We buy for a provincial fire service that runs its robots itself and repairs them in its own workshops. We need a tracked firefighting robot that tows two hoses into places too hot or poisonous for a crew and throws water there under radio control.

1. We need 100 a year, at a works cost of about 30,000 euros each.
2. Stowed, it must stay within 1,500 long, 1,100 wide and 1,100 mm high, and weigh at most 500 kg without water, for our vans and factory doors.
3. It must drive at 1.5 m/s, climb 25 degrees without hoses, cross a 150 mm step, clear 100 mm under the belly, and pull 2.5 kN of hose drag on level concrete.
4. It takes two DN80 hoses on G3 threads, at up to 12 bar. We want 40 L/s from 7 bar, changed from jet to wide fog by remote control.
5. The stream must reach 80 degrees to either side and from level to 75 degrees up. The robot must stand unanchored on level ground at full flow, and keep its aim if power fails.
6. With its hoses charged, it must work for 15 minutes under 5 kW/m² of radiant heat. Electrical parts need IP65.
7. It must last two hours on scene, a quarter of that towing, in smoke with little oxygen.
8. The operator must see ahead, behind, along the stream, and over obstacles from 1.1 m up, and be warned of gas and heat.
9. One button on the machine must stop every movement. The hoses must drop off by remote control.
10. Our fitters have hand tools and a hoist. The water-throwing unit must come off in one piece.
11. The maker is a sheet-metal and machining shop that buys its castings. It has no press tools for body panels and will pay for five casting patterns at most.

## Design

**What the water does to the machine**

I start with the jet, because it sets the weight and the layout. Seven bar gives √(2 × 700,000 / 1,000) = 37 m/s, so 40 L/s pushes back with 40 × 37 = 1.5 kN. I size the structure for 1.7 kN, and the pipes for the full 12 bar.

The mass limit is 500 kg and I aim for 440. The nozzle axis lies 711 mm above ground, so a level jet tips the robot with 1.5 × 0.711 = 1.07 kN m about the rear road wheels. I estimate the centre of mass 324 mm ahead of those wheels. The weight then restores 4.32 × 0.324 = 1.40 kN m, a margin of 1.3. That is enough on the level and less on an upslope. It also tells me to keep the battery, motors and wheels low and the deck thin. On an upslope the robot could topple onto someone: with the centre of mass some 290 mm up, a jet along the deck would tip it at 14 degrees. So the control board needs a tilt sensor, which isn't in the model yet. Once the hull stands 5 degrees nose up, where the margin is still 1.2, the controller is to stop the tracks, whether they climb or back down a ramp, until the nozzle is 30 degrees above the deck, and keep it there or higher. That halves the tipping moment to 0.55 kN m, against 0.74 from the weight on a 25-degree slope. A lower limit could trip on level ground, because the rear wheels' travel lets the jet alone pitch the hull by nearly 3 degrees. Low jets uphill are lost. Both angles rest on the estimated centre of mass and are to be checked when the robot is weighed. Hose drag tips it the same way: 2.5 kN at 396 mm up is 0.99 kN m, too much together with a level jet. So the controller must also limit the tracks' pull while water flows; how far is to be worked out.

An engine would starve in smoke, so the robot runs on a battery: 48 V, 100 Ah, 4.8 kWh. Towing 2.5 kN at 1.5 m/s takes 3.75 kW and rolling about 0.5 more, so some 5.3 kW from the battery. Half an hour of that is 2.7 kWh. Two hours of the 24 V supply at its full 360 W add 0.8.

**Hull and running gear**

The hull is a welded box: a folded 6 mm tub, 10 mm sides that carry the running gear, and an 8 mm top that carries the monitor and mast. Stainless throughout would suit the spray, but the cost aim rules it out. Hull and deck are painted steel, and 304 is kept mainly for the waterway, the turret and the camera head.

Rigid road wheels would be cheapest. On the crest of a kerb, though, one station a side would then carry half the weight, 2.2 kN, and the jet would pitch with every stone. I use four swing arms a side with coil-over dampers. The wheels can rise 22 mm at the front, 48 in the middle and 23 at the rear. The middle dampers lie slanted to fit under the top run, and that costs leverage: at the bump stop the wheel's arm is 221 mm and the damper's 59, so the damper carries 3.8 times the wheel load. It pushes its two posts apart, so a 40 x 8 bar is welded between them and hangers tie their outer ends to the neighbouring posts.

Each track has a 3 kW motor of 3,000 rpm on a 16:1 hollow-shaft reducer. The sprocket has eight teeth at 60 mm pitch, so 187.5 rpm gives 1.5 m/s. Its pitch radius is 76.4 mm. Allowing 8% for rolling, the tow needs (2,500 + 345) / 2 × 0.0764 = 109 N m a side, and the 25-degree slope 82. The drive is rated at 145 and peaks at 300. At the peak, the 35 mm end of the 42CrMo4 shaft sees 36 MPa in torsion before the keyseat's notch. One track run then pulls 3.9 kN, which loads the outer 6208 bearing with about 8.5 kN, under half its usual static rating. The tow needs a grip of 0.58, which dry concrete gives.

The front idler slides back 45 mm, so the endless track comes off without cutting. It has no recoil spring, so a stone caught in the track loads the axle directly. What axle and slide then bear must be worked out.

**Aiming**

A common monitor uses side elbows. With DN80 pipe these would put the nozzle about 80 mm off the slew axis, and 1.7 kN there makes 136 N m. Instead I bore a ball, turn it on trunnions in a socket, and let the jet line pass through both axes. What remains is weight and friction.

- **Slew:** I allow 30 N m for a side slope and a jet slightly off centre. A 3.2 N m gearmotor on a 52-tooth worm wheel is rated at 70.
- **Elevation:** 8 kg of nozzle 300 mm out is 24 N m. Water pressing the ball on its trunnions adds about 6. The 30-tooth drive is rated at 60, which leaves 30 for seal drag.
- **Slew bearings:** the recoil acts 174 mm above two 6016 bearings that stand 22 apart, so each carries about 14 kN. Their static rating is near 40 kN, somewhat less in stainless.

Both worms have a lead angle of 5.5 degrees, so they should hold without brakes, and a hand knob turns each when power is lost. The wheels are hobbed straight across and run in, which is cheaper than throating and gives less contact at first.

For the spray, a sleeve slides 25 mm over the barrel. Its bore barely exceeds the barrel's nose, so water has little step to push on. I estimate 160 N against the actuator's 300.

**Heat, sight and wiring**

Insulation would add weight high up and hold heat in during a long job. The robot already tows water, so two cone sprinklers rise through the roof and wet the deck, monitor, cabinet and camera. The skirts and tracks stay drier.

A bought lifting column raises the camera by 300 mm. Some 15 kg needs 150 N of its 500. Pan and tilt are rated at 4 N m against about 2 out of balance, and spring brakes hold them. Three more cameras look ahead, behind and along the nozzle. A gas detector and a heat sensor report by radio.

The stop button opens the track drives' contactor and the relay that feeds the other motors, so all eight drives stop while radio and video stay on. Behind the 250 A main fuse, each track drive has 100 A, the converter 20 and the charging socket 30. Cables leave the hull through glands and run clipped under the deck. A slack loop reaches the monitor, and a slip ring serves the camera.

**Making it**

Without press tools the deck must be flat facets or moulded plastic, and plastic suffers under radiant heat. I use fifteen laser-cut 2 mm panels, folded where a bend saves a seam, then welded. Wheels, shafts and most nozzle parts are turned. Four pieces have shapes that would waste too much machining: turret, ball socket, gear case and junction box. These are investment cast, one pattern under the limit. Tyres, ball seal and nozzle bumper need simple two-part moulds. Tracks, motors, reducers, battery, valves and column are bought.

The hull is welded and painted first, then takes drives, arms and tracks. The battery and drive tray come up from below on their lids. Pipework, deck, cabinet, monitor and camera head follow from above. The monitor's eight flange screws stand outside its drum, so it lifts off whole. The battery comes out downward with the tracks on 100 mm baulks, which makes it a workshop job. Its 36 kg would fall with the last lid screws, so the robot must come with four M6 threaded rods, 220 long, for the 187 mm that the battery has to sink to clear the belly. They first replace the corner screws and let the lid down on nuts, while a spanner on flats at each rod's foot keeps the rod from unscrewing.

**Check against the brief**

- **Size:** met. 1,354 long, 950 wide (957 over screw heads), 991 high.
- **Mass:** 440 kg by estimate; to be weighed.
- **Speed, slope, pull:** met by calculation at rated torque, the pull on dry concrete only. On wet it is to be tested; if the tracks slip, they need a softer tread or the robot needs ballast.
- **Belly clearance:** met standing on level ground, where clearance is measured, with 112 mm under the lid screws. With the suspension at its bump stops about 90 remains.
- **Step:** to be tested. The tracks meet it before the hull, and the idler's axis is at 226 mm.
- **Hoses and supply:** met. DN80 couplings on G3; 12 bar puts 17 MPa in the pipe wall, and 304 yields at about 200.
- **Flow:** missed, probably by a few litres a second; the losses are to be measured. The 5.7 mm nozzle gap passes 40 L/s only if all 7 bar reach it, and the 56 mm neck alone has a velocity head of 1.3 bar. A higher setting of the inlet valves makes up for it only where the supply exceeds 7 bar. So the baffle must move forward to widen the gap, as far as the measured losses ask; the valves then stay at 7 bar, or the recoil grows. If more than about 3 bar is lost, the 6.2 mm between baffle and sleeve becomes the choke, and the baffle must be slimmer too.
- **Jet to fog:** pattern to be tested.
- **Aim:** met, stops at 93 degrees each side and from -1 to 86. Holding without power is to be tested under vibration; if the worms creep, their gearmotors need brakes with a hand release, so that the knobs still turn.
- **Standing at full flow:** met on level ground by 1.3, on an estimated centre of mass. It needs a grip of 0.35.
- **Heat and IP65:** to be tested. If the skirts or tracks get too hot, the sprinklers must reach them too.
- **Two hours:** about 3.5 of 4.8 kWh; to be tested.
- **Sight and warnings:** met, camera axis at 1,225 mm with the mast up.
- **Stop and hose release:** met by the circuit; release under load to be tested.
- **Repair:** monitor met. The battery needs the baulks and the rods.
- **Cost and 100 a year:** not costed or planned; both need quotes and shop hours before release. Painted steel, flat panels, bought drives and one worm form for two axes serve the cost.

The suspension's weak spot is the middle posts' outer ends. I estimate 270 MPa there with 3.5 kN on a wheel, and only while the hanger screws are tight. These need thread locking, which the model lacks, and the posts' fatigue must be worked out.

**Before release**

The model that follows doesn't have the wider nozzle gap, the tilt sensor, the hanger screws' thread locking or the battery's threaded rods yet, and that holds up its release.

design.py (build123d, millimetres) builds the pieces and their assembly, and ends with product, the parts list, where each made piece names the folder of its shop programs. Its other words: bodies: what moves as one, the first standing still; joins: how the copies of a body hold; joints: a tree, each at 0 in the pose drawn; stops: copies that meet at the end of a range; loops: pins that close a linkage; couples: gears, screws, belts and cables; rolls: how it runs on the floor; springs: their two ends; cables: drawn only; order: each copy with the way it comes from, and how far; show: about six seconds of the product at work; along: threaded on before the wire is fixed; yearly: how many are made in a year; spec: the ratings, loads, sizes and flows of such a product; drives: what moves each axis; tools: tool points with their payload. Part 1 of 6:

FILE: design.py
"""Tracked firefighting robot. +x is the robot's left, -y its front, z up."""

import math
from collections import namedtuple

from build123d import *


# ---------------------------------------------------------------- sizes

# Hull
HULL_X, SIDE_T, TUB_T, TUB_R = 265, 10, 6, 8  # plate thicknesses
HULL_IN = HULL_X - SIDE_T
HULL_FRONT, HULL_REAR = -530, 560
BELLY_Z, CHINE_Z, CHINE_RUN, RIM_Z = 122, 160, 44, 322
FLOOR_Z = BELLY_Z + TUB_T
TOP_T, LID_T = 8, 4
LID_GASKET, COVER_GASKET, WASHER_T, SQUEEZE = 2.5, 1.5, 2, 0.2  # flat rubber as cut, and the share that its screws take off
LID_GAP, SEAL_T, WASHER_GAP = (t * (1 - SQUEEZE) for t in (LID_GASKET, COVER_GASKET, WASHER_T))
TOP_Z = RIM_Z + TOP_T
LID_TOP = BELLY_Z - LID_GAP
HATCH_X, LID_LAP = 232, 18
FRONT_HATCH, REAR_HATCH = (-456, -146), (76, 486)  # in the belly: the drive tray comes out on its lid; so does the battery, with the tracks on baulks 100 high
BULKHEAD_Y, BULKHEAD_T, DUCT_X, DUCT_Z = (-120, 56), 4, 60, 280
RIB_COUNT, RIB_PITCH, RIB_T, RIB_DEPTH, RIB_FOOT, RIB_KNEE_Z, RIB_BAR_Z = 6, 77, 6, 25, 10, 200, 232
PAD_X, PAD_Z, PAD_T, PAD_PITCH = 224, 225, 12, 28
OUTRIGGER_Y, OUTRIGGER_Z, OUTRIGGER_W = (-568, -328, -85, 151), 329, 20  # bars behind the skirt screws
FRONT_CAMERA, REAR_CAMERA = (0, HULL_FRONT, 295), (0, HULL_REAR, 295)
ISOLATOR, CHARGE_SOCKET = (80, HULL_REAR, 250), (-80, HULL_REAR, 250)
ISOLATOR_D, ISOLATOR_BOLTS, ISOLATOR_FLANGE_T, ISOLATOR_STUD_X, ISOLATOR_DEPTH = 48, 56, 6, 14, 42
VENT, VENT_D = (120, -300), 40  # over the battery
TOW_EYES = [(x, HULL_REAR, 210) for x in (180, -180)]

# Running gear, as (y, z) on either side
TRACK_X, TRACK_W, CARCASS, TREAD, LINKS, CORD = 380, 180, 12, 12, 40, 5.4
WHEEL_R, TYRE_T = 48, 6
AXLE_Z = CARCASS + TREAD + WHEEL_R
IDLER, SPROCKET = (-502, 226), (415, 203)  # the tracks meet a step before the hull and its ribs do
SPROCKET_R, SPROCKET_TIP, SPROCKET_TEETH, SPROCKET_T = 71, 85, 8, 12
ROLLERS, ROLLER_R, ROLLER_W = [(y, 252) for y in (-318, -20, 245)], 22.5, 40  # they keep the guide lugs off the dampers' eyes
Station = namedtuple("Station", "kind pivot wheel eye top swing")  # eye, top: the damper's ends; swing: degrees to the bump stop
STATIONS = [
    Station("Front", (-303, 137), (-422, AXLE_Z), (-396, 114), (-360, 230), -10),
    Station("Middle", (-315, 186), (-115, AXLE_Z), (-205, 146), (-62, 230), 13),
    Station("Middle", (-45, 186), (155, AXLE_Z), (65, 146), (208, 230), 13),
    Station("Rear", (225, 186), (362, AXLE_Z), (318, 108), (282, 230), 9),
]
FRONT, MIDDLE, _, REAR = STATIONS
REAR_KNEE = (240, 112)
ARM_T, ARM_W, HORN_R = 20, 30, 12
PIVOT_D, PIVOT_HUB_D, WHEEL_HUB_D, HUB_L, JOURNAL_L = 20, 36, 54, 44, 48
NIPPLE_ANGLE = {"Front": 300, "Middle": 240, "Rear": 190}  # of the pivot's grease nipple, from aft toward up
HANGER_X, HANGER_T, HANGER_R = TRACK_X + JOURNAL_L / 2, 6, 19
TIE_X, TIE_W, TIE_T, TIE_GAP = 325, 40, 8, 0.15  # the flat bar behind each middle damper, and its weld gap at either post
SPRING_D, TOP_SEAT, LOW_SEAT = 43, 21, 28  # the seats lie so far from the damper's eyes
SPRING_WIRE, SPRING_COILS = {"Front": 7, "Middle": 8, "Rear": 8}, {"Front": 4.5, "Middle": 7.5, "Rear": 4}  # a rear wheel bears 1.8 kN at its bump stop
SPRING_GRADE = "oil-tempered chrome-silicon suspension wire 54SiCr6, 1900 MPa"
SLIDE_T, SLIDE_W, SLIDE_ENDS, SLIDE_ROW, SLIDE_BOLT_Y = 20, 100, (-30, 92), 36, (39, 71)  # from the idler's axis
SLIDE_BACK, SLIDE_FORWARD = 45, 8  # the idler's travel to take the track off, and to tension it
JACK_X, JACK_Z, LUG_T = HULL_X + SLIDE_T / 2, IDLER[1] + SLIDE_ROW, 10

# Track drives and power
MOTOR_X, MOTOR_W, MOTOR_L, REDUCER_NOSE, REDUCTION = 170, 130, 255, 70, 16
HOUSING_PCD, HOUSING_L, SHAFT_START, SHAFT_END = 120, 85, 150, 409
SPROCKET_HUB_X, SPROCKET_HUB_L, END_WASHER_T = 353, 57, 6
BATTERY_Y, BATTERY, MAT_T = -301, (400, 296, 183), 3
BATTERY_STOP = (300, 25, 4)
STRAP_Y, STRAP_X, STRAP_W, STRAP_T = (-377, -225), 218, 40, 3
BOSS_D, BOSS_H, TRAY_T = 20, 15, 8
TRAY_Y, TRAY = 281, (184, 400)
TRAY_Z = LID_TOP + TRAY_T  # the tray lies on the rear lid in heat paste, and the lid gives the drives' heat to the air
TRAY_FEET = [(0, -186), (0, 186), (-80, 30), (80, 30)]
TrayUnit = namedtuple("TrayUnit", "places size")
DRIVE = TrayUnit([(46, -95), (-46, -95)], (72, 180, 100))
CONVERTER = TrayUnit([(0, 65)], (110, 80, 40))
CONTACTOR = TrayUnit([(-45, 160)], (56, 50, 64))
FUSE = TrayUnit([(45, 160)], (36, 50, 36))
CHARGE_FUSE = TrayUnit([(78, 160)], (22, 36, 24))
DRIVE_FUSE = TrayUnit([(75, 78), (-75, 78)], (30, 50, 30))  # on either side of the converter
CONVERTER_FUSE = TrayUnit([(5, 150)], (36, 22, 24))  # crosswise beside the contactor
HULL_GLANDS = [(x, 200) for x in (-75, -25, 25, 75)]

# Pipework: DN80 tube 88.9 x 3 with butt-weld tee and short bends
MONITOR_Y, PIPE_D, PIPE_WALL, PIPE_Z, TEE_ARM, BEND_R = -50, 88.9, 3, 396, 86, 76
PIPE_X, PIPE_START, PIPE_END = TEE_ARM + BEND_R, MONITOR_Y + BEND_R, 410
SOCKET_L, VALVE_L, COUPLING_L, G3, G_HALF, G_QUARTER = 35, 140, 165, 87.9, 20.96, 13.16
SPRINKLER_Y, SADDLE_Y, SADDLE_T = 150, 394, 4
BRANCH_L, VALVE_ARM, EXTENSION_L, DRAIN_L = 26, 28, 60, 10  # the sprinkler's boss, angle valve and pipe; the drain's boss
SPRINKLER_X = PIPE_X - PIPE_D / 2 - BRANCH_L - VALVE_ARM  # two cones rise from the roof, and fall on cabinet, camera, monitor and deck
FLANGE_D, FLANGE_PCD, FLANGE_T = 220, 200, 15  # its screws stand outside the drum, so the monitor comes off whole
RISER_Z, RISER_T = PIPE_Z + TEE_ARM, 20
PEDESTAL_BOLTS = [(x, y) for x in (-90, -30, 30, 90) for y in (-82, 82)]
WEB_Y, WEB_T, PEDESTAL_T = 56, 10, 8

# Deck: the corners of its left half, on the outer face
DECK_X, DECK_T, DECK_R, DECK_Z, SKIRT_Z = 475, 2, 2.5, 485, 322
NOSE_Y, NOSE_LEAN, TAIL_Y = -588, 0.15, 596
CREASE_NOSE_Z, CREASE_KNEE, CREASE_TAIL_Z, SKIRT_TAIL_Y = 390, (-124, 360), 351, 576
RIDGE_END, RIDGE_NOSE_Z, BROW, LAMP_TIP = (420, -91, 407), 429, (364, 427), (236, 379)
ROOF_NOSE, ROOF_WAIST_Y, SCOOP_END, VALLEY, HOOD_NOSE = (115, -169), 180, (80, 420), (-300, 402), (110, 375)
SLOT_Y, SLOT_Z, SLOT_PITCH, SLOT_COUNT, SLOT = -548, 338, 60.5, 19, (26, 4)
LAMP_WINDOW = [(240, 373, 3), (368, 411, 10), (425, 413, 8), (427, 372, 12), (402, 351, 12), (350, 356, 20), (318, 370, 20)]  # (x, z, radius)
LAMPS, LAMP_STUDS, BUCKET_DEPTH = [(407, 396), (398, 368)], [(305, 357), (436, 352)], 26
DETECTOR, DECK_GLAND, AERIAL, AERIAL_TOP = (230, 118), (150, 10), (370, 500), 555

# Monitor: heights above ground on the slew axis
MONITOR_Z = RISER_Z + WASHER_GAP
WATERWAY, SPIGOT_D, SPIGOT_TOP = 58, 72, 621
DRUM_D, DRUM_Z, RACE_Z, TURRET_Z = 182, 510, 515, 559
TURRET_D, TURRET_FLANGE, TURRET_PCD, TURRET_BOLTS = 130, 164, 148, range(-110, 111, 55)
SLEW_WORM_Z, KNEE_Z = 600, 634
SLEW_LIMIT, SLEW_STOP_R, STOP_HEAD = 93, 76, 13  # a screw's head under the drum meets two on the flange
HOME_Z, HOME_SEAT, HOME_REACH = 584, TURRET_D / 2 - 0.5, 12.5  # the switch looks across 1 at the slew wheel's set screw
ELEVATION_LIMITS, STOP_PIN, STOP_PIN_R, STOP_PIN_SEAT = (-1, 86), (8, 30), 19, 8  # a dowel runs in a slot of the worm wheel
BALL_Y, BALL_Z, BALL_R, BALL_BORE, SOCKET_END = -134, 711, 54, 56, 72
TRUNNION_D, TIP_D, EAR_X, EAR_D, BUSH_WALL, BUSH_L = 20, 16, 72, (60, 44), 2, 13.5  # trunnions and bushes
MODULE, WORM_D, SLEW_TEETH, ELEVATION_TEETH, WHEEL_W, BACKLASH = 2, 21, 52, 30, 16, 0.2
LEAD_ANGLE = math.degrees(math.asin(MODULE / WORM_D))
LEAD = math.pi * MODULE / math.cos(math.radians(LEAD_ANGLE))
SLEW_CENTRES, ELEVATION_CENTRES = 62.75, 40.65
Tunnel = namedtuple("Tunnel", "span motor knob motor_l boss")  # from the mesh to the bearings' outer faces, the motor's flange and the knob
SLEW_TUNNEL, ELEVATION_TUNNEL = Tunnel(48, 64, 80, 130, 44), Tunnel(32, 52, 88, 90, 10)
TUNNEL_D, MOTOR_FLANGE_D, MOTOR_PCD, CAP_PCD, CAP_SPIGOT = 44, 60, 52, 35, 4
CASE_D, CASE_L, CASE_BORE, CASE_PCD, COVER_PCD, WORM_HEIGHT, WORM_LEAN = 78, 47, 65, 44, 71.5, 24, 32
BOX_X, BOX_WALL, BOX_LID_T = (-20, 82), 4, 3
BOX_OUTLINE = [(70, 580), (207, 580), (243, 621), (122, 686), (70, 634)]  # (behind the slew axis, z)
BOX_SCREWS, BOX_GLANDS, BOX_INLET = [(-4, 600), (26, 600)], [(104, 645), (126, 641), (124, 661), (146, 651), (166, 643)], (30, 135)
MONITOR_BOARD, MONITOR_BOARD_AT = (100, 46), (145, 612)
MONITOR_PLUGS = {"supply": (-27.5, -16.5), "slew": (-31, 18), "elevation": (-11, 18), "nozzle": (11, 18), "home": (28, 18), "encoder": (-5, -18)}

# Nozzle: distances from the ball's centre
NECK_START, NECK_END, BASE_START, BASE_END, SPIDER_AT, SPIDER_T = 40, 132, 106, 240, 214, 8  # spider and threads
BARREL_END, SLEEVE_START, SLEEVE_END, HEAD_START, HEAD_D, SLEEVE_D, STROKE = 398, 272, 436, 398, 136, 94, 25
BUMPER_START, BUMPER_RIBS, BUMPER_HOLE, FOG_TEETH, DOG_AT = 300, 12, 15, 30, 345
POD_START, POD_END, POD_AXIS, POD_SEAT, POD_CAMERA_X, POD_SCREW_AT, ACTUATOR_START = 190, 290, 72, 42, -28, 201, 220

# Cabinet and camera head
CABINET_X, CABINET_FRONT, CABINET_REAR, CABINET_TOP, CABINET_T = 105, 222, 468, 773, 2
PILLARS = [(x, y) for x in (-78, 78) for y in (252, 440)]
HATCH_Z, HATCH, HATCH_OPENING = 562, (186, 144), (144, 104)
CONTROL_BOARD, PLUG_H = (130, 92), 11
CONTROL_PLUGS = {
    "supply": (-48.5, -38), "hull": (-32.5, -38), "monitor": (-10.5, -38), "column": (15, -38), "lamps": (31, -38), "valves": (41, -38), "release": (51, -38),
    "stop": (-50, 38), "radio": (-32, 38), "heat": (-12, 38), "detector": (4, 38), "head": (24, 38),
}
COLUMN_D, RAM_PCD, COLLAR_T, CABLE_RING_R = 90, 56, 4, 53.5
CABLE_WAYS = {  # through the collar on the cabinet's floor: degrees from the front toward the left, and the cable's diameter
    "supply": (54, 8), "hull": (36, 6), "monitor": (22, 8), "detector": (10, 5), "column": (0, 5), "head": (-11, 7), "aerial": (146, 4), "rear camera": (-146, 4), "front camera": (-135, 4),
    **{f"lamp {k}": (-22 - 8 * k, 4) for k in range(4)}, **{f"valve {k}": (-54 - 8 * k, 4) for k in range(2)}, **{f"release {k}": (-70 - 8 * k, 4) for k in range(2)},
}
DOME, STOP_BUTTON = (0, CABINET_FRONT, 674), (CABINET_X, 392, 634)
MAST_Y, MAST_STROKE, FOOT_Z = 332, 300, 774
BODY_D, BODY_BORE, BODY_Z, BODY_TOP, HEAD_TOP, TILT_Z = 128, 120, 791, 965, 991, 925
HEAD_FLOOR_Z, CHASSIS_Z, PAN_GEAR_Z, TILT_GEAR_X, TILT_MOTOR_X = 786, 845, 820, -40, -21
GEAR_TEETH, PINION_TEETH, GEAR_CENTRES = 60, 20, 40.15  # module 1, set a little apart for motors on a sheet chassis
BARREL_X, BARREL_D, BARREL_NOSE, BARREL_TAIL, VISOR = -120, 84, 155, 60, 32
SPOT_DROP, SPOT_D, SPOT_NOSE, SPOT_TAIL, STEM_AT = 94, 56, 118, 45, 84

# ---------------------------------------------------------------- sketches, holes and places

LEFT, RIGHT, AFT, FORE, UP, DOWN = (Vector(v) for v in ((1, 0, 0), (-1, 0, 0), (0, 1, 0), (0, -1, 0), (0, 0, 1), (0, 0, -1)))
SIDES = (1, -1)
STANDING = (Align.CENTER, Align.CENTER, Align.MIN)
PITCH = {3: 0.5, 4: 0.7, 5: 0.8, 6: 1, 8: 1.25, 10: 1.5, 12: 1.75, 16: 2}
Profile = namedtuple("Profile", "outside bore edge", defaults=((), 0.5))
Drilled = namedtuple("Drilled", "at way d depth pitch through sink", defaults=(0, True, 0))


def at(origin, way=UP, across=None):
    """The place whose z runs along way."""
    way = Vector(way).normalized()
    return Plane(Vector(origin), across or (AFT if abs(way.X) > 0.5 else LEFT), way).location


def point(place, *local):
    return (place * Pos(*local)).position


def heading(place, way=UP):
    return point(place, *way) - place.position


def polar(r, degrees):
    return Vector(r * math.cos(math.radians(degrees)), r * math.sin(math.radians(degrees)))


def bolt_circle(pcd, count, z=0, first=0):
    return [polar(pcd / 2, first + 360 * k / count) + UP * z for k in range(count)]


def outline(corners, plane=Plane.XY):
    """A polygon; a third number rounds that corner."""
    with BuildSketch(plane) as sketch:
        Polygon(*[tuple(c)[:2] for c in corners], align=None)
        for x, y, radius in (c for c in corners if isinstance(c, tuple) and len(c) == 3):
            fillet(sketch.vertices().sort_by_distance((x, y, 0))[0], radius)
    face = sketch.sketch.face()
    return face if face.normal_at().dot(plane.z_dir) > 0 else -face


def plate(width, length, radius, centre=(0, 0), plane=Plane.XY):
    return outline([(centre[0] + i * width / 2, centre[1] + j * length / 2, radius) for i, j in ((-1, -1), (1, -1), (1, 1), (-1, 1))], plane)


def wrap(circles, grow=0):
    """What a band round these (centre, radius), taken anticlockwise, encloses."""
    circles = [(Vector(c), r + grow) for c, r in circles]
    pairs = list(zip(circles, circles[1:] + circles[:1]))
    angles = [math.degrees(math.atan2((b - a).Y, (b - a).X) - math.acos((r - q) / (b - a).length)) for (a, r), (b, q) in pairs]
    edges = []
    for ((a, r), (b, q)), before, angle in zip(pairs, angles[-1:] + angles, angles):
        middle = before + (angle - before) % 360 / 2
        edges += [Edge.make_three_point_arc(*(a + polar(r, t) for t in (before, middle, angle))), Edge.make_line(a + polar(r, angle), b + polar(q, angle))]
    return Face(Wire(edges))


def steps(z, *runs):
    """A turned contour from z upward. A run is (diameter, to), (from diameter, to diameter, to), or that with an arc's radius."""
    points = []
    for run in runs:
        d0, d1, to, radius = (run[0], *run, 0) if len(run) == 2 else (*run, 0)[:4]
        if not points or points[-1][0] != d0:
            points.append((d0, z, 0))
        points.append((d1, to, radius))
        z = to
    return points


def chamfered(contour, edge, sign):
    """The contour with a lead-in on each square corner that looks toward an end; sign is -1 in a bore."""
    out = []
    for k, (d, z, radius) in enumerate(contour):
        cut = None
        for way in (1, -1):
            along, behind = contour[k + way : k + way + 1] if k + way >= 0 else [], contour[:k] if way > 0 else contour[k + 1 :]
            if d and along and along[0][0] == d and all(sign * (d - p[0]) > 0 for p in behind) and (not behind or contour[k - way][1] == z):
                size = min(edge, abs(along[0][1] - z) / 3, abs(d - contour[k - way][0]) / 5 if behind else edge)
                cut = [(d - 2 * sign * size, z, 0), (d, z + way * size, 0)][::way] if size > 0.1 else None
        out += cut or [(d, z, radius)]
    return out


def section(profile):
    """Half the section of a turned piece, on the XZ plane."""
    outside = chamfered(profile.outside, profile.edge, 1)
    bore = chamfered(profile.bore or steps(outside[0][1], (0, outside[-1][1])), profile.edge, -1)
    spot = lambda p: Vector(p[0] / 2, 0, p[1])
    edges = [Edge.make_line(spot(a), spot(b)) for a, b in ((bore[0], outside[0]), (outside[-1], bore[-1])) if a[:2] != b[:2]]
    for contour in (outside, bore):
        for a, b in zip(contour, contour[1:]):
            p, q = spot(a), spot(b)
            if b[2]:
                bulge = b[2] - math.sqrt(b[2] ** 2 - (q - p).length ** 2 / 4)
                edges.append(Edge.make_three_point_arc(p, (p + q) / 2 + AFT.cross(q - p).normalized() * bulge, q))
            else:
                edges.append(Edge.make_line(p, q))
    return Face(Wire.combine(edges)[0])


def ring(outer, inner, height, z=0, edge=0):
    return section(Profile(steps(z, (outer, z + height)), steps(z, (inner, z + height)), edge))


def solid_section(z, *runs, edge=0):
    return section(Profile(steps(z, *runs), (), edge))


def drilled(d, places, way, depth, through=True, sink=0):
    return [Drilled(Vector(p), Vector(way).normalized(), d, depth, 0, through, sink) for p in places]


def tapped(d, places, way, depth, through=False, pitch=None):
    return [Drilled(Vector(p), Vector(way).normalized(), d, depth, pitch or PITCH[d], through) for p in places]


def on_top(points, z):
    return [Vector(p[0], p[1], z) for p in map(tuple, points)]


def drill(holes):
    """Cuts the holes in the part that is being built. A blind thread's core hole runs on for three pitches."""
    tools = [Solid.make_cylinder(h.d / 2, h.depth + 0.5, Plane(h.at - h.way * 0.5, z_dir=h.way)) for h in holes]
    tools += [Solid.make_cylinder((h.d - h.pitch) / 2, h.depth + 3 * h.pitch, Plane(h.at, z_dir=h.way)) for h in holes if h.pitch and not h.through]
    add(tools, mode=Mode.SUBTRACT)
    for h in holes:
        if h.sink:
            lead_in(h.d, h.at, h.way, (h.sink - h.d) / 2)


def lead_in(d, mouth, way, size):
    """Chamfers the mouth of a bore that runs along way."""
    add(Solid.make_cone(d / 2 + size, d / 2, size, Plane(Vector(mouth), z_dir=Vector(way))), mode=Mode.SUBTRACT)


def rod(d, start, way, length, mode=Mode.ADD):
    add(Solid.make_cylinder(d / 2, length, Plane(Vector(start), z_dir=Vector(way))), mode=mode)


def block(x, y, z, mode=Mode.ADD):
    add(Solid.make_box(x[1] - x[0], y[1] - y[0], z[1] - z[0], Plane((x[0], y[0], z[0]))), mode=mode)


def hexagon(across_flats, z=0):
    return outline([polar(across_flats / math.sqrt(3), 60 * k) for k in range(6)], Plane.XY.offset(z))


def thread(d, pitch, start, end, male=True):
    ends = [list(Vector(p)) if isinstance(p, (tuple, Vector)) else [0, 0, p] for p in (start, end)]
    return {"male": male, "d": d, "pitch": pitch, "from": ends[0], "to": ends[1]}


def threads_of(holes):
    return [thread(h.d, h.pitch, h.at, h.at + h.way * h.depth, male=False) for h in holes if h.pitch]


def normal_of(facet):
    return sum((a.cross(b) for a, b in zip(facet, facet[1:] + facet[:1])), Vector()).normalized()


def fold_between(facet, a, b, others):
    """The facet among others that shares the edge a-b, and the angle to it: positive over a ridge."""
    for other in others:
        if other is not facet and all(any((p - q).length < 1e-6 for q in other) for p in (a, b)):
            n, m = normal_of(facet), normal_of(other)
            return other, math.atan2(n.cross(m).dot((b - a).normalized()), n.dot(m))
    return None, 0


def folded(facets, thickness, radius, welded_to=()):
    """Solids of one bent sheet. Each facet's corners run anticlockwise on its outer face; edges that meet welded_to are set back for the seam."""
    solids, lines = [], {}
    for k, facet in enumerate(facets):
        n, edges = normal_of(facet), []
        for a, b in zip(facet, facet[1:] + facet[:1]):
            bent, angle = fold_between(facet, a, b, facets)
            seam, ridge = fold_between(facet, a, b, welded_to)
            if bent:
                back = (radius + thickness * (angle > 0)) * math.tan(abs(angle) / 2)
            else:
                back = 0.04 + thickness * math.tan(max(ridge, 0) / 2) if seam else 0
            edges.append([a, (b - a).normalized(), back, bent, angle])
        for e, f in zip(edges, edges[1:] + edges[:1]):
            if e[1].cross(f[1]).length < 1e-6:
                e[2] = f[2] = next((g[2] for g in (e, f) if g[3]), max(e[2], f[2]))
        corners = []
        for (_, u, s, *_), (a, v, t, *_) in zip(edges[-1:] + edges, edges):
            turn = u.cross(v).dot(n)
            corners.append(a + (v * s - u * t) / turn if abs(turn) > 1e-6 else a + n.cross(v) * t)
        solids.append(Solid.extrude(Face(Wire.make_polygon(corners)), -n * thickness))
        for (_, _, _, bent, angle), p, q in zip(edges, corners, corners[1:] + corners[:1]):
            if bent:
                lines.setdefault(frozenset((k, next(i for i, f in enumerate(facets) if f is bent))), []).append((p, q, n, angle))
    for (p, q, n, angle), (r, s, _, _) in lines.values():
        way = (q - p).normalized()
        p, q = p + way * max((s - p).dot(way), 0), q + way * min((r - q).dot(way), 0)
        axis = Axis(p - n * (radius + thickness if angle > 0 else -radius), way if angle > 0 else -way)
        solids.append(Solid.revolve(Face(Wire.make_polygon([p, q, q - n * thickness, p - n * thickness])), math.degrees(abs(angle)), axis))
    return solids


def strip(path, half_width):
    """Facets across x along a path of (y, z); the metal lies to the path's left."""
    return [[Vector(-half_width, *a), Vector(-half_width, *b), Vector(half_width, *b), Vector(half_width, *a)] for a, b in zip(path, path[1:])]


def gear_outline(module, teeth, backlash, helix=0):
    """Involute teeth of 20 degrees, one of them on +x."""
    slant = math.cos(math.radians(helix))
    pitch_r, pressure = module * teeth / slant / 2, math.atan(math.tan(math.radians(20)) / slant)
    base, root, tip = pitch_r * math.cos(pressure), pitch_r - 1.25 * module, pitch_r + module
    involute = lambda a: math.tan(a) - a
    half = lambda r: math.degrees(math.pi / 2 / teeth - backlash / 2 / pitch_r + involute(pressure) - involute(math.acos(min(base / r, 1))))
    radii = (root, (max(root, base) + tip) / 2, tip) if root > base else (root, pitch_r, tip)
    edges = []
    for k in range(teeth):
        rise, fall = ([polar(r, 360 * k / teeth + s * half(r)) for r in radii[::-s]] for s in (-1, 1))
        edges += [Edge.make_three_point_arc(*rise), Edge.make_line(rise[-1], fall[0]), Edge.make_three_point_arc(*fall)]
        edges.append(Edge.make_line(fall[-1], polar(root, 360 * (k + 1) / teeth - half(root))))
    return Face(Wire(edges))


def flank(side, x, yz, way=1):
    """A place on one side of the robot, whose z points outboard (or inboard)."""
    return at((side * x, *yz), LEFT * side * way, AFT)


def side_view(x, yz=(0, 0)):
    """A place for a plate drawn as (y, z), whose thickness runs from x toward +x."""
    return at((x, *yz), LEFT, AFT)


def both_sides(x, thickness, yz=(0, 0)):
    return [side_view(x, yz), side_view(-x - thickness, yz)]


def screws_in(place, holes, grip):
    """A screw's place over each hole of a piece, with grip between its head and the hole's mouth."""
    return [place * at(h.at - h.way * grip, -h.way) for h in holes]


# ---------------------------------------------------------------- standard parts


def make_screw(name):
    """ISO 4762, 7380, 10642, 4017 or 4026 screw, its head on z = 0 or flush with it."""
    standard, size = name.split(" M")
    d, length = map(int, size.split("x"))
    key = {3: 2.5, 4: 3, 5: 4, 6: 5, 8: 6, 10: 8, 12: 10, 16: 14}[d]
    with BuildPart() as screw:
        rod(d, (0, 0, 0), DOWN, length)
        if standard == "ISO4762":
            revolve(solid_section(0, ({3: 5.5, 4: 7, 5: 8.5, 6: 10, 8: 13, 10: 16, 12: 18}[d], d), edge=0.04 * d), Axis.Z)
            extrude(hexagon(key, d), -0.55 * d, mode=Mode.SUBTRACT)
        elif standard == "ISO7380":
            head = {3: 5.7, 4: 7.6, 5: 9.5, 6: 10.5, 8: 14, 10: 17.5}[d]
            revolve(solid_section(0, (head, 0.08 * d), (head, 0.8 * d, 0.55 * d, 0.9 * d)), Axis.Z)
            extrude(hexagon(0.62 * d, 0.55 * d), -0.35 * d, mode=Mode.SUBTRACT)
        elif standard == "ISO10642":
            revolve(solid_section(-0.62 * d, (d, 2.24 * d, 0)), Axis.Z)
            extrude(hexagon(0.66 * d), -0.42 * d, mode=Mode.SUBTRACT)
        elif standard == "ISO4017":
            flats, height = {6: (10, 4), 8: (13, 5.3), 10: (16, 6.4), 12: (18, 7.5), 16: (24, 10)}[d]
            extrude(hexagon(flats), height)
        else:
            extrude(hexagon(d / 2), -0.45 * d, mode=Mode.SUBTRACT)
    return screw.part


def make_nut(d, flats, height, collar=0):
    with BuildPart() as nut:
        extrude(hexagon(flats), height)
        if collar:
            rod(flats - 1, (0, 0, height), UP, collar)
        rod(d, (0, 0, 0), UP, height + collar, Mode.SUBTRACT)
    return nut.part


def make_lock_nut(d, face, outside, height, slot):
    """DIN 981, series KM."""
    with BuildPart() as nut:
        revolve(section(Profile(steps(0, (face, outside, 0.25 * height), (outside, height)), steps(0, (d, height)), 0)), Axis.Z)
        with PolarLocations(outside / 2, 4):
            Box(slot - 1, slot, 3 * height, mode=Mode.SUBTRACT)
    return nut.part


def make_ring(outer, inner, height, z=0):
    """Washer, lip seal or flat ring."""
    with BuildPart() as part:
        revolve(ring(outer, inner, height, z), Axis.Z)
    return part.part


def race_split(bore, outside):
    return round(bore + 0.32 * (outside - bore), 1)


def make_inner_ring(bore, outside, width):
    return make_ring(race_split(bore, outside), bore, width)


def make_outer_ring(bore, outside, width):
    return make_ring(outside, race_split(bore, outside) + 0.6, width)


def make_o_ring(bore, cord):
    with BuildPart() as seal:
        Torus((bore + cord) / 2, cord / 2)
    return seal.part


def make_key(width, height, length):
    """DIN 6885 A, lying along x on z = 0."""
    with BuildPart() as key:
        with BuildSketch():
            SlotOverall(length, width)
        extrude(amount=height)
    return key.part


def make_gland(d):
    flats, height = {12: (15, 22), 16: (19, 25)}[d]
    with BuildPart() as gland:
        revolve(solid_section(-8, (d, 0), (d - 0.8, 5.5), (flats + 2, height - 6), (flats + 2, d, height)), Axis.Z)
        extrude(hexagon(flats), 3.5)
        rod(d - 6, (0, 0, -8), UP, height + 8, Mode.SUBTRACT)
    return gland.part


def make_clinch_nut():
    with BuildPart() as nut:
        revolve(section(Profile(steps(-0.9, (5.4, 0), (7.9, 2)), steps(-0.9, (4, 2)), 0)), Axis.Z)
    return nut.part


def make_turned_unit(z, *runs):
    """The outside of a round bought unit."""
    with BuildPart() as unit:
        revolve(solid_section(z, *runs), Axis.Z)
    return unit.part


K6, N7 = 0.01, 0.02  # how tight a bearing sits on a shaft, and in a bore
BEARING_7000, BEARING_6004, BEARING_6005, BEARING_6007 = (10, 26, 8), (20, 42, 12), (25, 47, 12), (35, 62, 14)
BEARING_6805, BEARING_6208, BEARING_6016 = (25, 37, 7), (40, 80, 18), (80, 125, 22)

# ---------------------------------------------------------------- hull

POSTS = [p for s in STATIONS for p in (s.pivot, s.top)]
SLIDE_BOLTS = [(y, s * SLIDE_ROW) for y in SLIDE_BOLT_Y for s in SIDES]
SIDE_FRONT = HULL_FRONT - 10
HULL_SIDE_HOLES = tapped(10, on_top([Vector(IDLER) + Vector(p) for p in SLIDE_BOLTS], SIDE_T), DOWN, SIDE_T, True)


def make_hull_side():
    low, high, rear = BELLY_Z - 6, TOP_Z + 12, HULL_REAR + 10
    nose = OUTRIGGER_Y[0] - 14
    with BuildPart() as side:
        extrude(outline([(SIDE_FRONT, CHINE_Z - 4, 10), (HULL_FRONT + CHINE_RUN - 6, low, 10), (HULL_REAR - CHINE_RUN + 6, low, 10), (rear, CHINE_Z - 4, 10), (rear, high, 5), (nose, high, 3), (nose, 314, 3), (SIDE_FRONT, 300, 10)]), SIDE_T)
        drill(drilled(PIVOT_D + 0.3, on_top(POSTS + ROLLERS, SIDE_T), DOWN, SIDE_T))
        with Locations((*SPROCKET, SIDE_T)):
            Hole(45.2)
            with PolarLocations(HOUSING_PCD / 2, 6):
                Hole(5.5)
        drill(HULL_SIDE_HOLES)
    return side.part


def lid_screws(hatch):
    x, front, rear = HATCH_X + LID_LAP / 2, hatch[0] - LID_LAP / 2, hatch[1] + LID_LAP / 2
    return [(s * x, front + (rear - front) * k / 4) for s in SIDES for k in range(5)] + [(x * k / 5, y) for k in (-3, -1, 1, 3) for y in (front, rear)]


def hatch_outline(hatch, lap=0, z=0):
    return plate(2 * (HATCH_X + lap), hatch[1] - hatch[0] + 2 * lap, 10, (0, sum(hatch) / 2), Plane.XY.offset(z))


LID_SCREWS = lid_screws(FRONT_HATCH) + lid_screws(REAR_HATCH)
ISOLATOR_SCREWS = [Vector(i, j) * ISOLATOR_BOLTS / 2 for i in SIDES for j in SIDES]
ISOLATOR_HOLES = tapped(5, [Vector(ISOLATOR) + Vector(p.X, 0, p.Y) for p in ISOLATOR_SCREWS], FORE, TUB_T, True)
TUB_HOLES = (
    tapped(6, on_top(LID_SCREWS, BELLY_Z), UP, TUB_T, True)
    + tapped(20, [FRONT_CAMERA], AFT, TUB_T, True, 1.5)
    + tapped(20, [REAR_CAMERA, CHARGE_SOCKET], FORE, TUB_T, True, 1.5)
    + ISOLATOR_HOLES
)


def make_hull_tub():
    path = [(HULL_FRONT, RIM_Z), (HULL_FRONT, CHINE_Z), (HULL_FRONT + CHINE_RUN, BELLY_Z), (HULL_REAR - CHINE_RUN, BELLY_Z), (HULL_REAR, CHINE_Z), (HULL_REAR, RIM_Z)]
    with BuildPart() as tub:
        add(folded(strip(path, HULL_IN), TUB_T, TUB_R))
        for hatch in (FRONT_HATCH, REAR_HATCH):
            extrude(hatch_outline(hatch, z=BELLY_Z), TUB_T, mode=Mode.SUBTRACT)
        drill(TUB_HOLES + drilled(17, TOW_EYES, FORE, TUB_T) + drilled(ISOLATOR_D + 1, [ISOLATOR], FORE, TUB_T))
    return tub.part


COLUMN_BOLTS = [(i * 46, j * 46) for i in SIDES for j in SIDES]
SADDLE_BOLTS = [(s * 30, SADDLE_Y + 26) for s in SIDES]
TOP_BOLTS = [(x, MONITOR_Y + y) for x, y in PEDESTAL_BOLTS] + [(x, MAST_Y + y) for x, y in COLUMN_BOLTS] + SADDLE_BOLTS
HULL_TOP_HOLES = tapped(8, on_top(TOP_BOLTS, TOP_T), DOWN, TOP_T, True) + tapped(16, on_top(HULL_GLANDS, TOP_T), DOWN, TOP_T, True, 1.5)


def make_hull_top():
    with BuildPart() as top:
        block((-HULL_IN, HULL_IN), (HULL_FRONT, HULL_REAR), (0, TOP_T))
        drill(HULL_TOP_HOLES + drilled(9, on_top(PILLARS, TOP_T), DOWN, TOP_T) + drilled(VENT_D + 0.5, [(*VENT, TOP_T)], DOWN, TOP_T))
    return top.part


DUCT_D = 50


def make_grommet():
    return turned(Profile(steps(-3, (DUCT_D + 6, 0), (DUCT_D, BULKHEAD_T), (DUCT_D + 6, BULKHEAD_T + 3)), steps(-3, (DUCT_D - 8, BULKHEAD_T + 3)), 0))


def make_bulkhead():
    height, snipe = RIM_Z - FLOOR_Z, 12
    half = [(HULL_IN - snipe, 0), (HULL_IN, snipe), (HULL_IN, height - snipe), (HULL_IN - snipe, height)]
    with BuildPart() as bulkhead:
        extrude(outline(half + [(-x, z) for x, z in half[::-1]]), BULKHEAD_T)
        with Locations([(s * DUCT_X, DUCT_Z - FLOOR_Z) for s in SIDES]):
            Hole(DUCT_D / 2)
    return bulkhead.part


RIB_XS = [(k - (RIB_COUNT - 1) / 2) * RIB_PITCH for k in range(RIB_COUNT)]


def make_front_rib():
    """Its foot is cut back to lie behind the tracks' front run."""
    foot, lap = CHINE_Z + 6, RIB_DEPTH / 2
    with BuildPart() as rib:
        extrude(outline([(0, foot), (0, RIM_Z), (-RIB_DEPTH, RIM_Z, 3), (-RIB_DEPTH, RIB_KNEE_Z, 20), (-RIB_FOOT, foot, 5)]), RIB_T)
        block((-lap, 0), (RIB_BAR_Z - RIB_T / 2 - 0.1, RIB_BAR_Z + RIB_T / 2 + 0.1), (0, RIB_T), Mode.SUBTRACT)
    return rib.part


def make_rib_bar():
    half = RIB_XS[-1] + 10
    with BuildPart() as bar:
        block((-half, half), (2 - RIB_DEPTH, 0), (0, RIB_T))
        for x in RIB_XS:
            block((x - RIB_T / 2 - 0.1, x + RIB_T / 2 + 0.1), (-RIB_DEPTH, 0.1 - RIB_DEPTH / 2), (0, RIB_T), Mode.SUBTRACT)
    return bar.part


PAD_HOLES = tapped(10, [(0, k * PAD_PITCH, PAD_T) for k in (-1, 0, 1)], DOWN, PAD_T, True)  # for front tools; blanked by bolts


def make_front_pad():
    with BuildPart() as pad:
        extrude(plate(42, 2 * PAD_PITCH + 34, 5), PAD_T)
        drill(PAD_HOLES)
    return pad.part


OUTRIGGER_L = DECK_X - DECK_T - HULL_X
OUTRIGGER_HOLES = tapped(6, [(0, 0, OUTRIGGER_L)], DOWN, 14)


def make_outrigger():
    with BuildPart() as bar:
        Box(OUTRIGGER_W, OUTRIGGER_W, OUTRIGGER_L, align=STANDING)
        drill(OUTRIGGER_HOLES)
    return bar.part


FLOOR_BOSS_HOLES = tapped(6, [(0, 0, BOSS_H)], DOWN, BOSS_H, True)
STRAP_FEET = [(s * STRAP_X, y) for y in STRAP_Y for s in SIDES]
TRAY_STUDS = [(x, TRAY_Y + y) for x, y in TRAY_FEET]


def make_floor_boss():
    with BuildPart() as boss:
        Cylinder(BOSS_D / 2, BOSS_H, align=STANDING)
        drill(FLOOR_BOSS_HOLES)
    return boss.part


def lid(hatch, thickness, opening=False, holes=()):
    with BuildPart() as part:
        extrude(hatch_outline(hatch, LID_LAP), thickness)
        if opening:
            extrude(hatch_outline(hatch), thickness, mode=Mode.SUBTRACT)
        drill(drilled(7, on_top(lid_screws(hatch), thickness), DOWN, thickness) + list(holes))
    return part.part


def make_front_lid():
    return lid(FRONT_HATCH, LID_T)


def make_rear_lid():
    return lid(REAR_HATCH, LID_T, holes=drilled(6, on_top(TRAY_STUDS, LID_T), DOWN, LID_T))


def make_front_gasket():
    return lid(FRONT_HATCH, LID_GASKET, opening=True)


def make_rear_gasket():
    return lid(REAR_HATCH, LID_GASKET, opening=True)


def make_tow_eye():
    """DIN 580 M16."""
    with BuildPart() as eye:
        revolve(solid_section(-27, (16, 0), (35, 24, 12)), Axis.Z)
        with Locations((0, 0, 31)):
            Torus(24.5, 7, rotation=(90, 0, 0))
    return eye.part


# ---------------------------------------------------------------- tracks and suspension

TRACK_WHEELS = [(SPROCKET, SPROCKET_R), (IDLER, WHEEL_R), (FRONT.wheel, WHEEL_R), (REAR.wheel, WHEEL_R)]


def make_track():
    """Drawn as (y, z) about its middle plane: carcass with a window and two guide lugs a link, and staggered tread blocks."""
    cord = wrap(TRACK_WHEELS, CORD).outer_wire()
    start = cord.param_at_point(Vector(SPROCKET) + LEFT * (SPROCKET_R + CORD))

    def link(k):
        share = (start + k / LINKS) % 1
        along = cord.tangent_at(share)
        return Plane(cord.position_at(share) - along.cross(UP) * CORD, along, along.cross(UP))

    half = TRACK_W / 2
    with BuildPart() as tread:
        for s, shift in ((1, 0.25), (-1, 0.75)):
            cleat = outline([(-30, s * 10), (14, s * 10), (26, s * 46), (26, s * (half + 1)), (-22, s * (half + 1)), (-22, s * 50)])
            extrude([link(k + shift).offset(3).location * cleat for k in range(LINKS)], CARCASS + TREAD)
        extrude(wrap(TRACK_WHEELS, CARCASS + TREAD), half, both=True, mode=Mode.INTERSECT)
    with BuildPart() as track:
        extrude(wrap(TRACK_WHEELS, CARCASS), half, both=True)
        add(tread.part)
        extrude(wrap(TRACK_WHEELS), half, both=True, mode=Mode.SUBTRACT)
        lug = outline([(-12, -2), (12, -2), (5, 18), (-5, 18)])
        add([Solid.extrude(link(k + 0.5).location * Rot(-90, 0, 0) * Pos(0, 0, x) * lug, link(k + 0.5).y_dir * 13) for k in range(LINKS) for x in (-22, 9)])
        add([link(k).location * Solid.make_box(30, 15, 20, Plane((-15, -7.5, -4))) for k in range(LINKS)], mode=Mode.SUBTRACT)
    return track.part


def post_profile(body_d, shoulder_x, journal_d, journal_l):
    reach = shoulder_x - HULL_X
    return Profile(steps(1 - SIDE_T, (PIVOT_D, 0), (body_d, reach), (journal_d, reach + journal_l)), (), 1)


POST_D = 32
POST = post_profile(POST_D, TRACK_X - JOURNAL_L / 2, PIVOT_D - 0.1, JOURNAL_L)
POST_HOLES = tapped(10, [(0, 0, HANGER_X - HULL_X)], DOWN, 18)
ROLLER_X = TRACK_X - TRACK_W / 2 + 1
ROLLER_POST = post_profile(28, ROLLER_X - 0.2, 15.85, ROLLER_W + 0.4)
ROLLER_POST_HOLES = tapped(10, [(0, 0, ROLLER_X + ROLLER_W + 0.2 - HULL_X)], DOWN, 22)
TOP_ROLLER = Profile(steps(0, (2 * ROLLER_R, ROLLER_W)), steps(0, (16, ROLLER_W)), 1)


def turned(profile, holes=()):
    with BuildPart() as part:
        revolve(section(profile), Axis.Z)
        if holes:
            drill(holes)
    return part.part


def make_post():
    return turned(POST, POST_HOLES)


TIE_L = round(math.dist(MIDDLE.pivot, MIDDLE.top) - POST_D - 2 * TIE_GAP, 1)


def make_middle_post_tie():
    """Welded between a middle station's two posts, which its damper pushes apart."""
    with BuildPart() as tie:
        Box(TIE_W, TIE_T, TIE_L, align=STANDING)
    return tie.part


def make_roller_post():
    return turned(ROLLER_POST, ROLLER_POST_HOLES)


def make_top_roller():
    return turned(TOP_ROLLER)


HANGERS = [[FRONT.pivot, FRONT.top, MIDDLE.pivot], [STATIONS[2].pivot, MIDDLE.top], [REAR.pivot, REAR.top, STATIONS[2].top]]


def hanger(posts):
    """Ties the outer ends of these posts; drawn about the first."""
    posts = [Vector(p) - Vector(posts[0]) for p in posts]
    if len(posts) > 2 and posts[1].cross(posts[2]).Z < 0:
        posts.reverse()
    with BuildPart() as part:
        extrude(wrap([(p, HANGER_R) for p in posts]), HANGER_T)
        drill(drilled(10.5, on_top(posts, HANGER_T), DOWN, HANGER_T))
    return part.part


def make_front_hanger():
    return hanger(HANGERS[0])


def make_middle_hanger():
    return hanger(HANGERS[1])


def make_rear_hanger():
    return hanger(HANGERS[2])


def eye_hole(station):
    return drilled(10.1, on_top([Vector(station.eye) - Vector(station.pivot)], ARM_T), DOWN, ARM_T)


def swing_arm(station, knee=None):
    """Drawn about its pivot, with a saddle for each hub and a horn for the damper."""
    spine = [Vector(p) - Vector(station.pivot) for p in (station.pivot, knee, station.wheel) if p]
    eye, way = Vector(station.eye) - Vector(station.pivot), (spine[-1] - spine[-2]).normalized()
    root = spine[-2] + way * (eye - spine[-2]).dot(way)
    with BuildPart() as arm:
        for a, b in zip(spine, spine[1:]):
            extrude(wrap([(a, ARM_W / 2), (b, ARM_W / 2)]), ARM_T)
        extrude(wrap([(root - way * 16, 10), (root + way * 8, 10), (eye, HORN_R)][:: 1 if way.cross(eye - root).Z > 0 else -1]), ARM_T)
        rod(PIVOT_HUB_D + 0.1, spine[0], UP, ARM_T, Mode.SUBTRACT)
        rod(WHEEL_HUB_D + 0.1, spine[-1], UP, ARM_T, Mode.SUBTRACT)
        drill(eye_hole(station))
    return arm.part


def make_front_arm():
    return swing_arm(FRONT)


def make_middle_arm():
    return swing_arm(MIDDLE)


def make_rear_arm():
    return swing_arm(REAR, REAR_KNEE)


HUB_END, BUSH_SEAT = HUB_L / 2, 26  # bushes and bearings
WHEEL_RACE = HUB_END - BEARING_6004[2]
PIVOT_HUB = Profile(steps(-HUB_END, (PIVOT_HUB_D, HUB_END)), steps(-HUB_END, (BUSH_SEAT, HUB_END)))
PIVOT_HUB_HOLES = tapped(6, [(PIVOT_HUB_D / 2, 0, 0)], RIGHT, 6, True)  # grease enters between the bushes
PIVOT_BUSH = Profile(steps(-18, (BUSH_SEAT + 0.05, 0), (32, 1.8)), steps(-18, (PIVOT_D, 1.8)), 0.4)
WHEEL_HUB = Profile(steps(-HUB_END, (WHEEL_HUB_D, HUB_END)), steps(-HUB_END, (42 - N7, -WHEEL_RACE), (37, WHEEL_RACE), (42 - N7, HUB_END)))
RIM_START, RIM_END, NAVE_END, BOLT_SEAT = 26, 61, 73, 52
# The two halves of a road wheel butt inside the hub, so that their bolt doesn't load the bearings.
ROAD_WHEEL = Profile(steps(0, (20 + K6, HUB_END + 0.1), (26, RIM_START), (2 * (WHEEL_R - TYRE_T), RIM_END), (60, 54, NAVE_END)), steps(0, (10.5, BOLT_SEAT), (26, NAVE_END)))
TYRE = Profile(steps(RIM_START, (2 * WHEEL_R - 3, 2 * WHEEL_R, RIM_START + 2), (2 * WHEEL_R, RIM_END - 2), (2 * WHEEL_R, 2 * WHEEL_R - 3, RIM_END)), steps(RIM_START, (2 * (WHEEL_R - TYRE_T) + 0.1, RIM_END)), 0)
HUB_CAP = Profile(steps(-8, (26.07, 0), (54, 5)), (), 1)


def make_pivot_hub():
    return turned(PIVOT_HUB, PIVOT_HUB_HOLES)


def make_grease_nipple():
    with BuildPart() as nipple:
        revolve(solid_section(-5, (6, 3), (4.5, 5), (4.5, 6.5, 7), (6.5, 4, 10)), Axis.Z)
        extrude(hexagon(7), 3)
    return nipple.part


def make_pivot_bush():
    return turned(PIVOT_BUSH)


def make_wheel_hub():
    return turned(WHEEL_HUB)


def make_road_wheel():
    return turned(ROAD_WHEEL)


def make_tyre():
    return turned(TYRE)


def make_hub_cap():
    return turned(HUB_CAP)


def damper_length(station, swing=0):
    eye = (Vector(station.eye) - Vector(station.pivot)).rotate(Axis.Z, swing) + Vector(station.pivot)
    return (eye - Vector(station.top)).length


def damper_stroke(station):
    return damper_length(station) - damper_length(station, station.swing)


def spring_length(station):
    return damper_length(station) - TOP_SEAT - LOW_SEAT


CLEVIS_D, CLEVIS_TOP, CLEVIS_GAP, CLEVIS_THROAT, BUMP_STOP = 40, -LOW_SEAT - 7, ARM_T + 0.6, -21, 5


def damper_mouth(station):
    return damper_length(station) + CLEVIS_TOP - BUMP_STOP - damper_stroke(station)


def make_damper_body(station):
    """From the upper eye along z."""
    mouth = damper_mouth(station)
    with BuildPart() as body:
        revolve(solid_section(8, (20, TOP_SEAT - 4), (SPRING_D + 1, TOP_SEAT), (25, mouth)), Axis.Z)
        rod(30, (0.2 - JOURNAL_L / 2, 0, 0), LEFT, JOURNAL_L - 0.4)
        rod(PIVOT_D, (-JOURNAL_L, 0, 0), LEFT, 2 * JOURNAL_L, Mode.SUBTRACT)
        revolve(solid_section(TOP_SEAT, (20, mouth - 8), (10.1, mouth)), Axis.Z, mode=Mode.SUBTRACT)
    return body.part


def make_damper_rod(station):
    mouth, foot = damper_mouth(station), damper_length(station) + CLEVIS_TOP
    return make_turned_unit(mouth - 18, (19.9, mouth - 8), (10, foot - BUMP_STOP), (22, foot), (10, foot + 10))


def make_spring(station):
    return make_ring(SPRING_D, SPRING_D - 2 * SPRING_WIRE[station.kind], spring_length(station))


def make_front_spring():
    return make_spring(FRONT)


def make_middle_spring():
    return make_spring(MIDDLE)


def make_rear_spring():
    return make_spring(REAR)


CLEVIS_PIN_L = 25  # the pin is a shoulder screw, which seats on the far cheek

CLEVIS_SEAT = CLEVIS_PIN_L - CLEVIS_GAP / 2 - 0.2
CLEVIS = Profile(steps(CLEVIS_TOP, (25, -LOW_SEAT), (SPRING_D + 1, 4 - LOW_SEAT), (CLEVIS_D, 8), (CLEVIS_D, CLEVIS_D - 6, 11)))
CLEVIS_HOLES = (
    tapped(10, [(0, 0, CLEVIS_TOP)], UP, CLEVIS_THROAT - CLEVIS_TOP, True)
    + drilled(17, [(CLEVIS_D / 2, 0, 0)], RIGHT, CLEVIS_D / 2 - CLEVIS_SEAT, False)
    + drilled(10.1, [(CLEVIS_SEAT, 0, 0)], RIGHT, CLEVIS_SEAT - CLEVIS_GAP / 2)
    + tapped(8, [(-CLEVIS_D / 2, 0, 0)], LEFT, (CLEVIS_D - CLEVIS_GAP) / 2, True)
)


def make_damper_clevis():
    """About the arm's eye."""
    with BuildPart() as clevis:
        revolve(section(CLEVIS), Axis.Z)
        block((-CLEVIS_GAP / 2, CLEVIS_GAP / 2), (-CLEVIS_D, CLEVIS_D), (CLEVIS_THROAT, 12), Mode.SUBTRACT)
        drill(CLEVIS_HOLES)
    return clevis.part


def make_clevis_pin():
    with BuildPart() as pin:
        revolve(solid_section(-CLEVIS_PIN_L - 13, (8, -CLEVIS_PIN_L), (9.97, 0), (16, 7)), Axis.Z)
        extrude(hexagon(5, 7), -4, mode=Mode.SUBTRACT)
    return pin.part


IDLER_HALF, IDLER_RACES = RIM_END, (-58, 32)  # bearings
AXLE_D, IDLER_SEAT, IDLER_RACE_W = BEARING_6007
IDLER_GAP, AXLE_NUT = (IDLER_RACES[0] + IDLER_RACE_W, IDLER_RACES[1]), IDLER_RACES[1] + IDLER_RACE_W
IDLER_WHEEL = Profile(
    steps(-IDLER_HALF, (2 * WHEEL_R, -RIM_START), (58, RIM_START), (2 * WHEEL_R, IDLER_HALF)),
    steps(-IDLER_HALF, (IDLER_SEAT - N7, IDLER_GAP[0]), (55, IDLER_GAP[0] + 2), (46, IDLER_GAP[1] - 2), (55, IDLER_GAP[1]), (IDLER_SEAT - N7, IDLER_HALF)), 1)
AXLE_ROOT = HULL_X + SLIDE_T - TRACK_X
IDLER_AXLE = Profile(steps(AXLE_ROOT - SLIDE_T + 4, (AXLE_D, AXLE_ROOT), (44, -IDLER_HALF - 2), (42, IDLER_RACES[0]), (AXLE_D, AXLE_NUT - 4), (AXLE_D - 2.3, AXLE_NUT - 0.5), (AXLE_D, AXLE_NUT + 11)))
IDLER_AXLE_THREAD = thread(AXLE_D, 1.5, AXLE_NUT + 11, AXLE_NUT - 0.5)  # for lock nut KM7
IDLER_SPACER = Profile(steps(IDLER_GAP[0], (42, IDLER_GAP[1])), steps(IDLER_GAP[0], (AXLE_D + 0.5, IDLER_GAP[1])))
IDLER_CAP = Profile(steps(-8, (IDLER_SEAT + 0.07, 0), (70, 64, 20)), steps(-8, (55, 12), (0, 20)))
SLIDE_SLOT = (SLIDE_BOLT_Y[0] - SLIDE_BACK, SLIDE_BOLT_Y[1] + SLIDE_FORWARD)
SLIDE_HOLES = tapped(10, [(SLIDE_ENDS[0], SLIDE_ROW, SLIDE_T / 2)], LEFT, SLIDE_SLOT[0] - SLIDE_ENDS[0] - 2, True)  # the jack screw's tip runs on in the slot


def make_idler():
    return turned(IDLER_WHEEL)


def make_idler_axle():
    return turned(IDLER_AXLE)


def make_idler_spacer():
    return turned(IDLER_SPACER)


def make_idler_cap():
    return turned(IDLER_CAP)


def slide_blank():
    with BuildPart() as blank:
        with BuildSketch():
            with Locations((sum(SLIDE_ENDS) / 2, 0)):
                RectangleRounded(SLIDE_ENDS[1] - SLIDE_ENDS[0], SLIDE_W, 6)
            Circle(AXLE_D / 2 + 0.15, mode=Mode.SUBTRACT)
            with Locations((SLIDE_ENDS[1] + 4, 0)):
                Circle(20, mode=Mode.SUBTRACT)  # room for the front damper's post
        extrude(amount=SLIDE_T)
    return blank.part


def slide_slots():
    with BuildSketch() as slots:
        with Locations([(sum(SLIDE_SLOT) / 2, s * SLIDE_ROW) for s in SIDES]):
            SlotCenterToCenter(SLIDE_SLOT[1] - SLIDE_SLOT[0], 11)
    return slots.sketch.faces()


def make_idler_slide():
    with BuildPart() as slide:
        add(slide_blank())
        extrude(slide_slots(), SLIDE_T, mode=Mode.SUBTRACT)
        drill(SLIDE_HOLES)
    return slide.part


def make_jack_lug():
    """About the jack screw; x runs outboard."""
    with BuildPart() as lug:
        extrude(plate(34, 36, 2, (HULL_IN + 17 - JACK_X, 0)), LUG_T)
        Hole(5.5)
    return lug.part


# ---------------------------------------------------------------- track drives and power

DRIVE_RACES = (2, 50)  # from the hull's outer face
CIRCLIP, CIRCLIP_GROOVE = (83.5, 72, 2.5), 2.65  # DIN 472, 80: it locates the inner bearing, whatever the hull side's thickness
OUTPUT_HOUSING = Profile(  # its spigot ends short of the reducer, so that the screws clamp the hull side
    steps(1.5 - SIDE_T, (90, 0), (150, 12), (100, HOUSING_L)),
    steps(1.5 - SIDE_T, (80 - N7, DRIVE_RACES[0] - CIRCLIP_GROOVE), (CIRCLIP[0], DRIVE_RACES[0]), (80 - N7, DRIVE_RACES[1] + 18), (70, 72), (62, HOUSING_L)), 1)
HOUSING_HOLES = drilled(11, bolt_circle(HOUSING_PCD, 6), UP, 12)
HOUSING_GROOVE = (143, 135, 2.3)  # for O-ring 135 x 3, outside the screws
SHAFT_KEYS = (SHAFT_START + 50 - HULL_X, SPROCKET_HUB_X + 28 - HULL_X)
HUB_SEAT, RACE_SEAT = SHAFT_SEATS = (34.98, 40 + K6)
OUTPUT_SHAFT = Profile(steps(SHAFT_START - HULL_X, (HUB_SEAT, -12), (RACE_SEAT, DRIVE_RACES[0] + 18), (48, DRIVE_RACES[1]), (RACE_SEAT, SPROCKET_HUB_X - HULL_X), (HUB_SEAT, SHAFT_END - HULL_X)))
OUTPUT_SHAFT_HOLES = tapped(12, [(0, 0, SHAFT_END - HULL_X)], DOWN, 24)
SPROCKET_SEAT = TRACK_X - SPROCKET_T / 2 - SPROCKET_HUB_X
SPROCKET_HUB = Profile(steps(0, (70, SPROCKET_SEAT), (60, SPROCKET_HUB_L)), steps(0, (35, SPROCKET_HUB_L)))
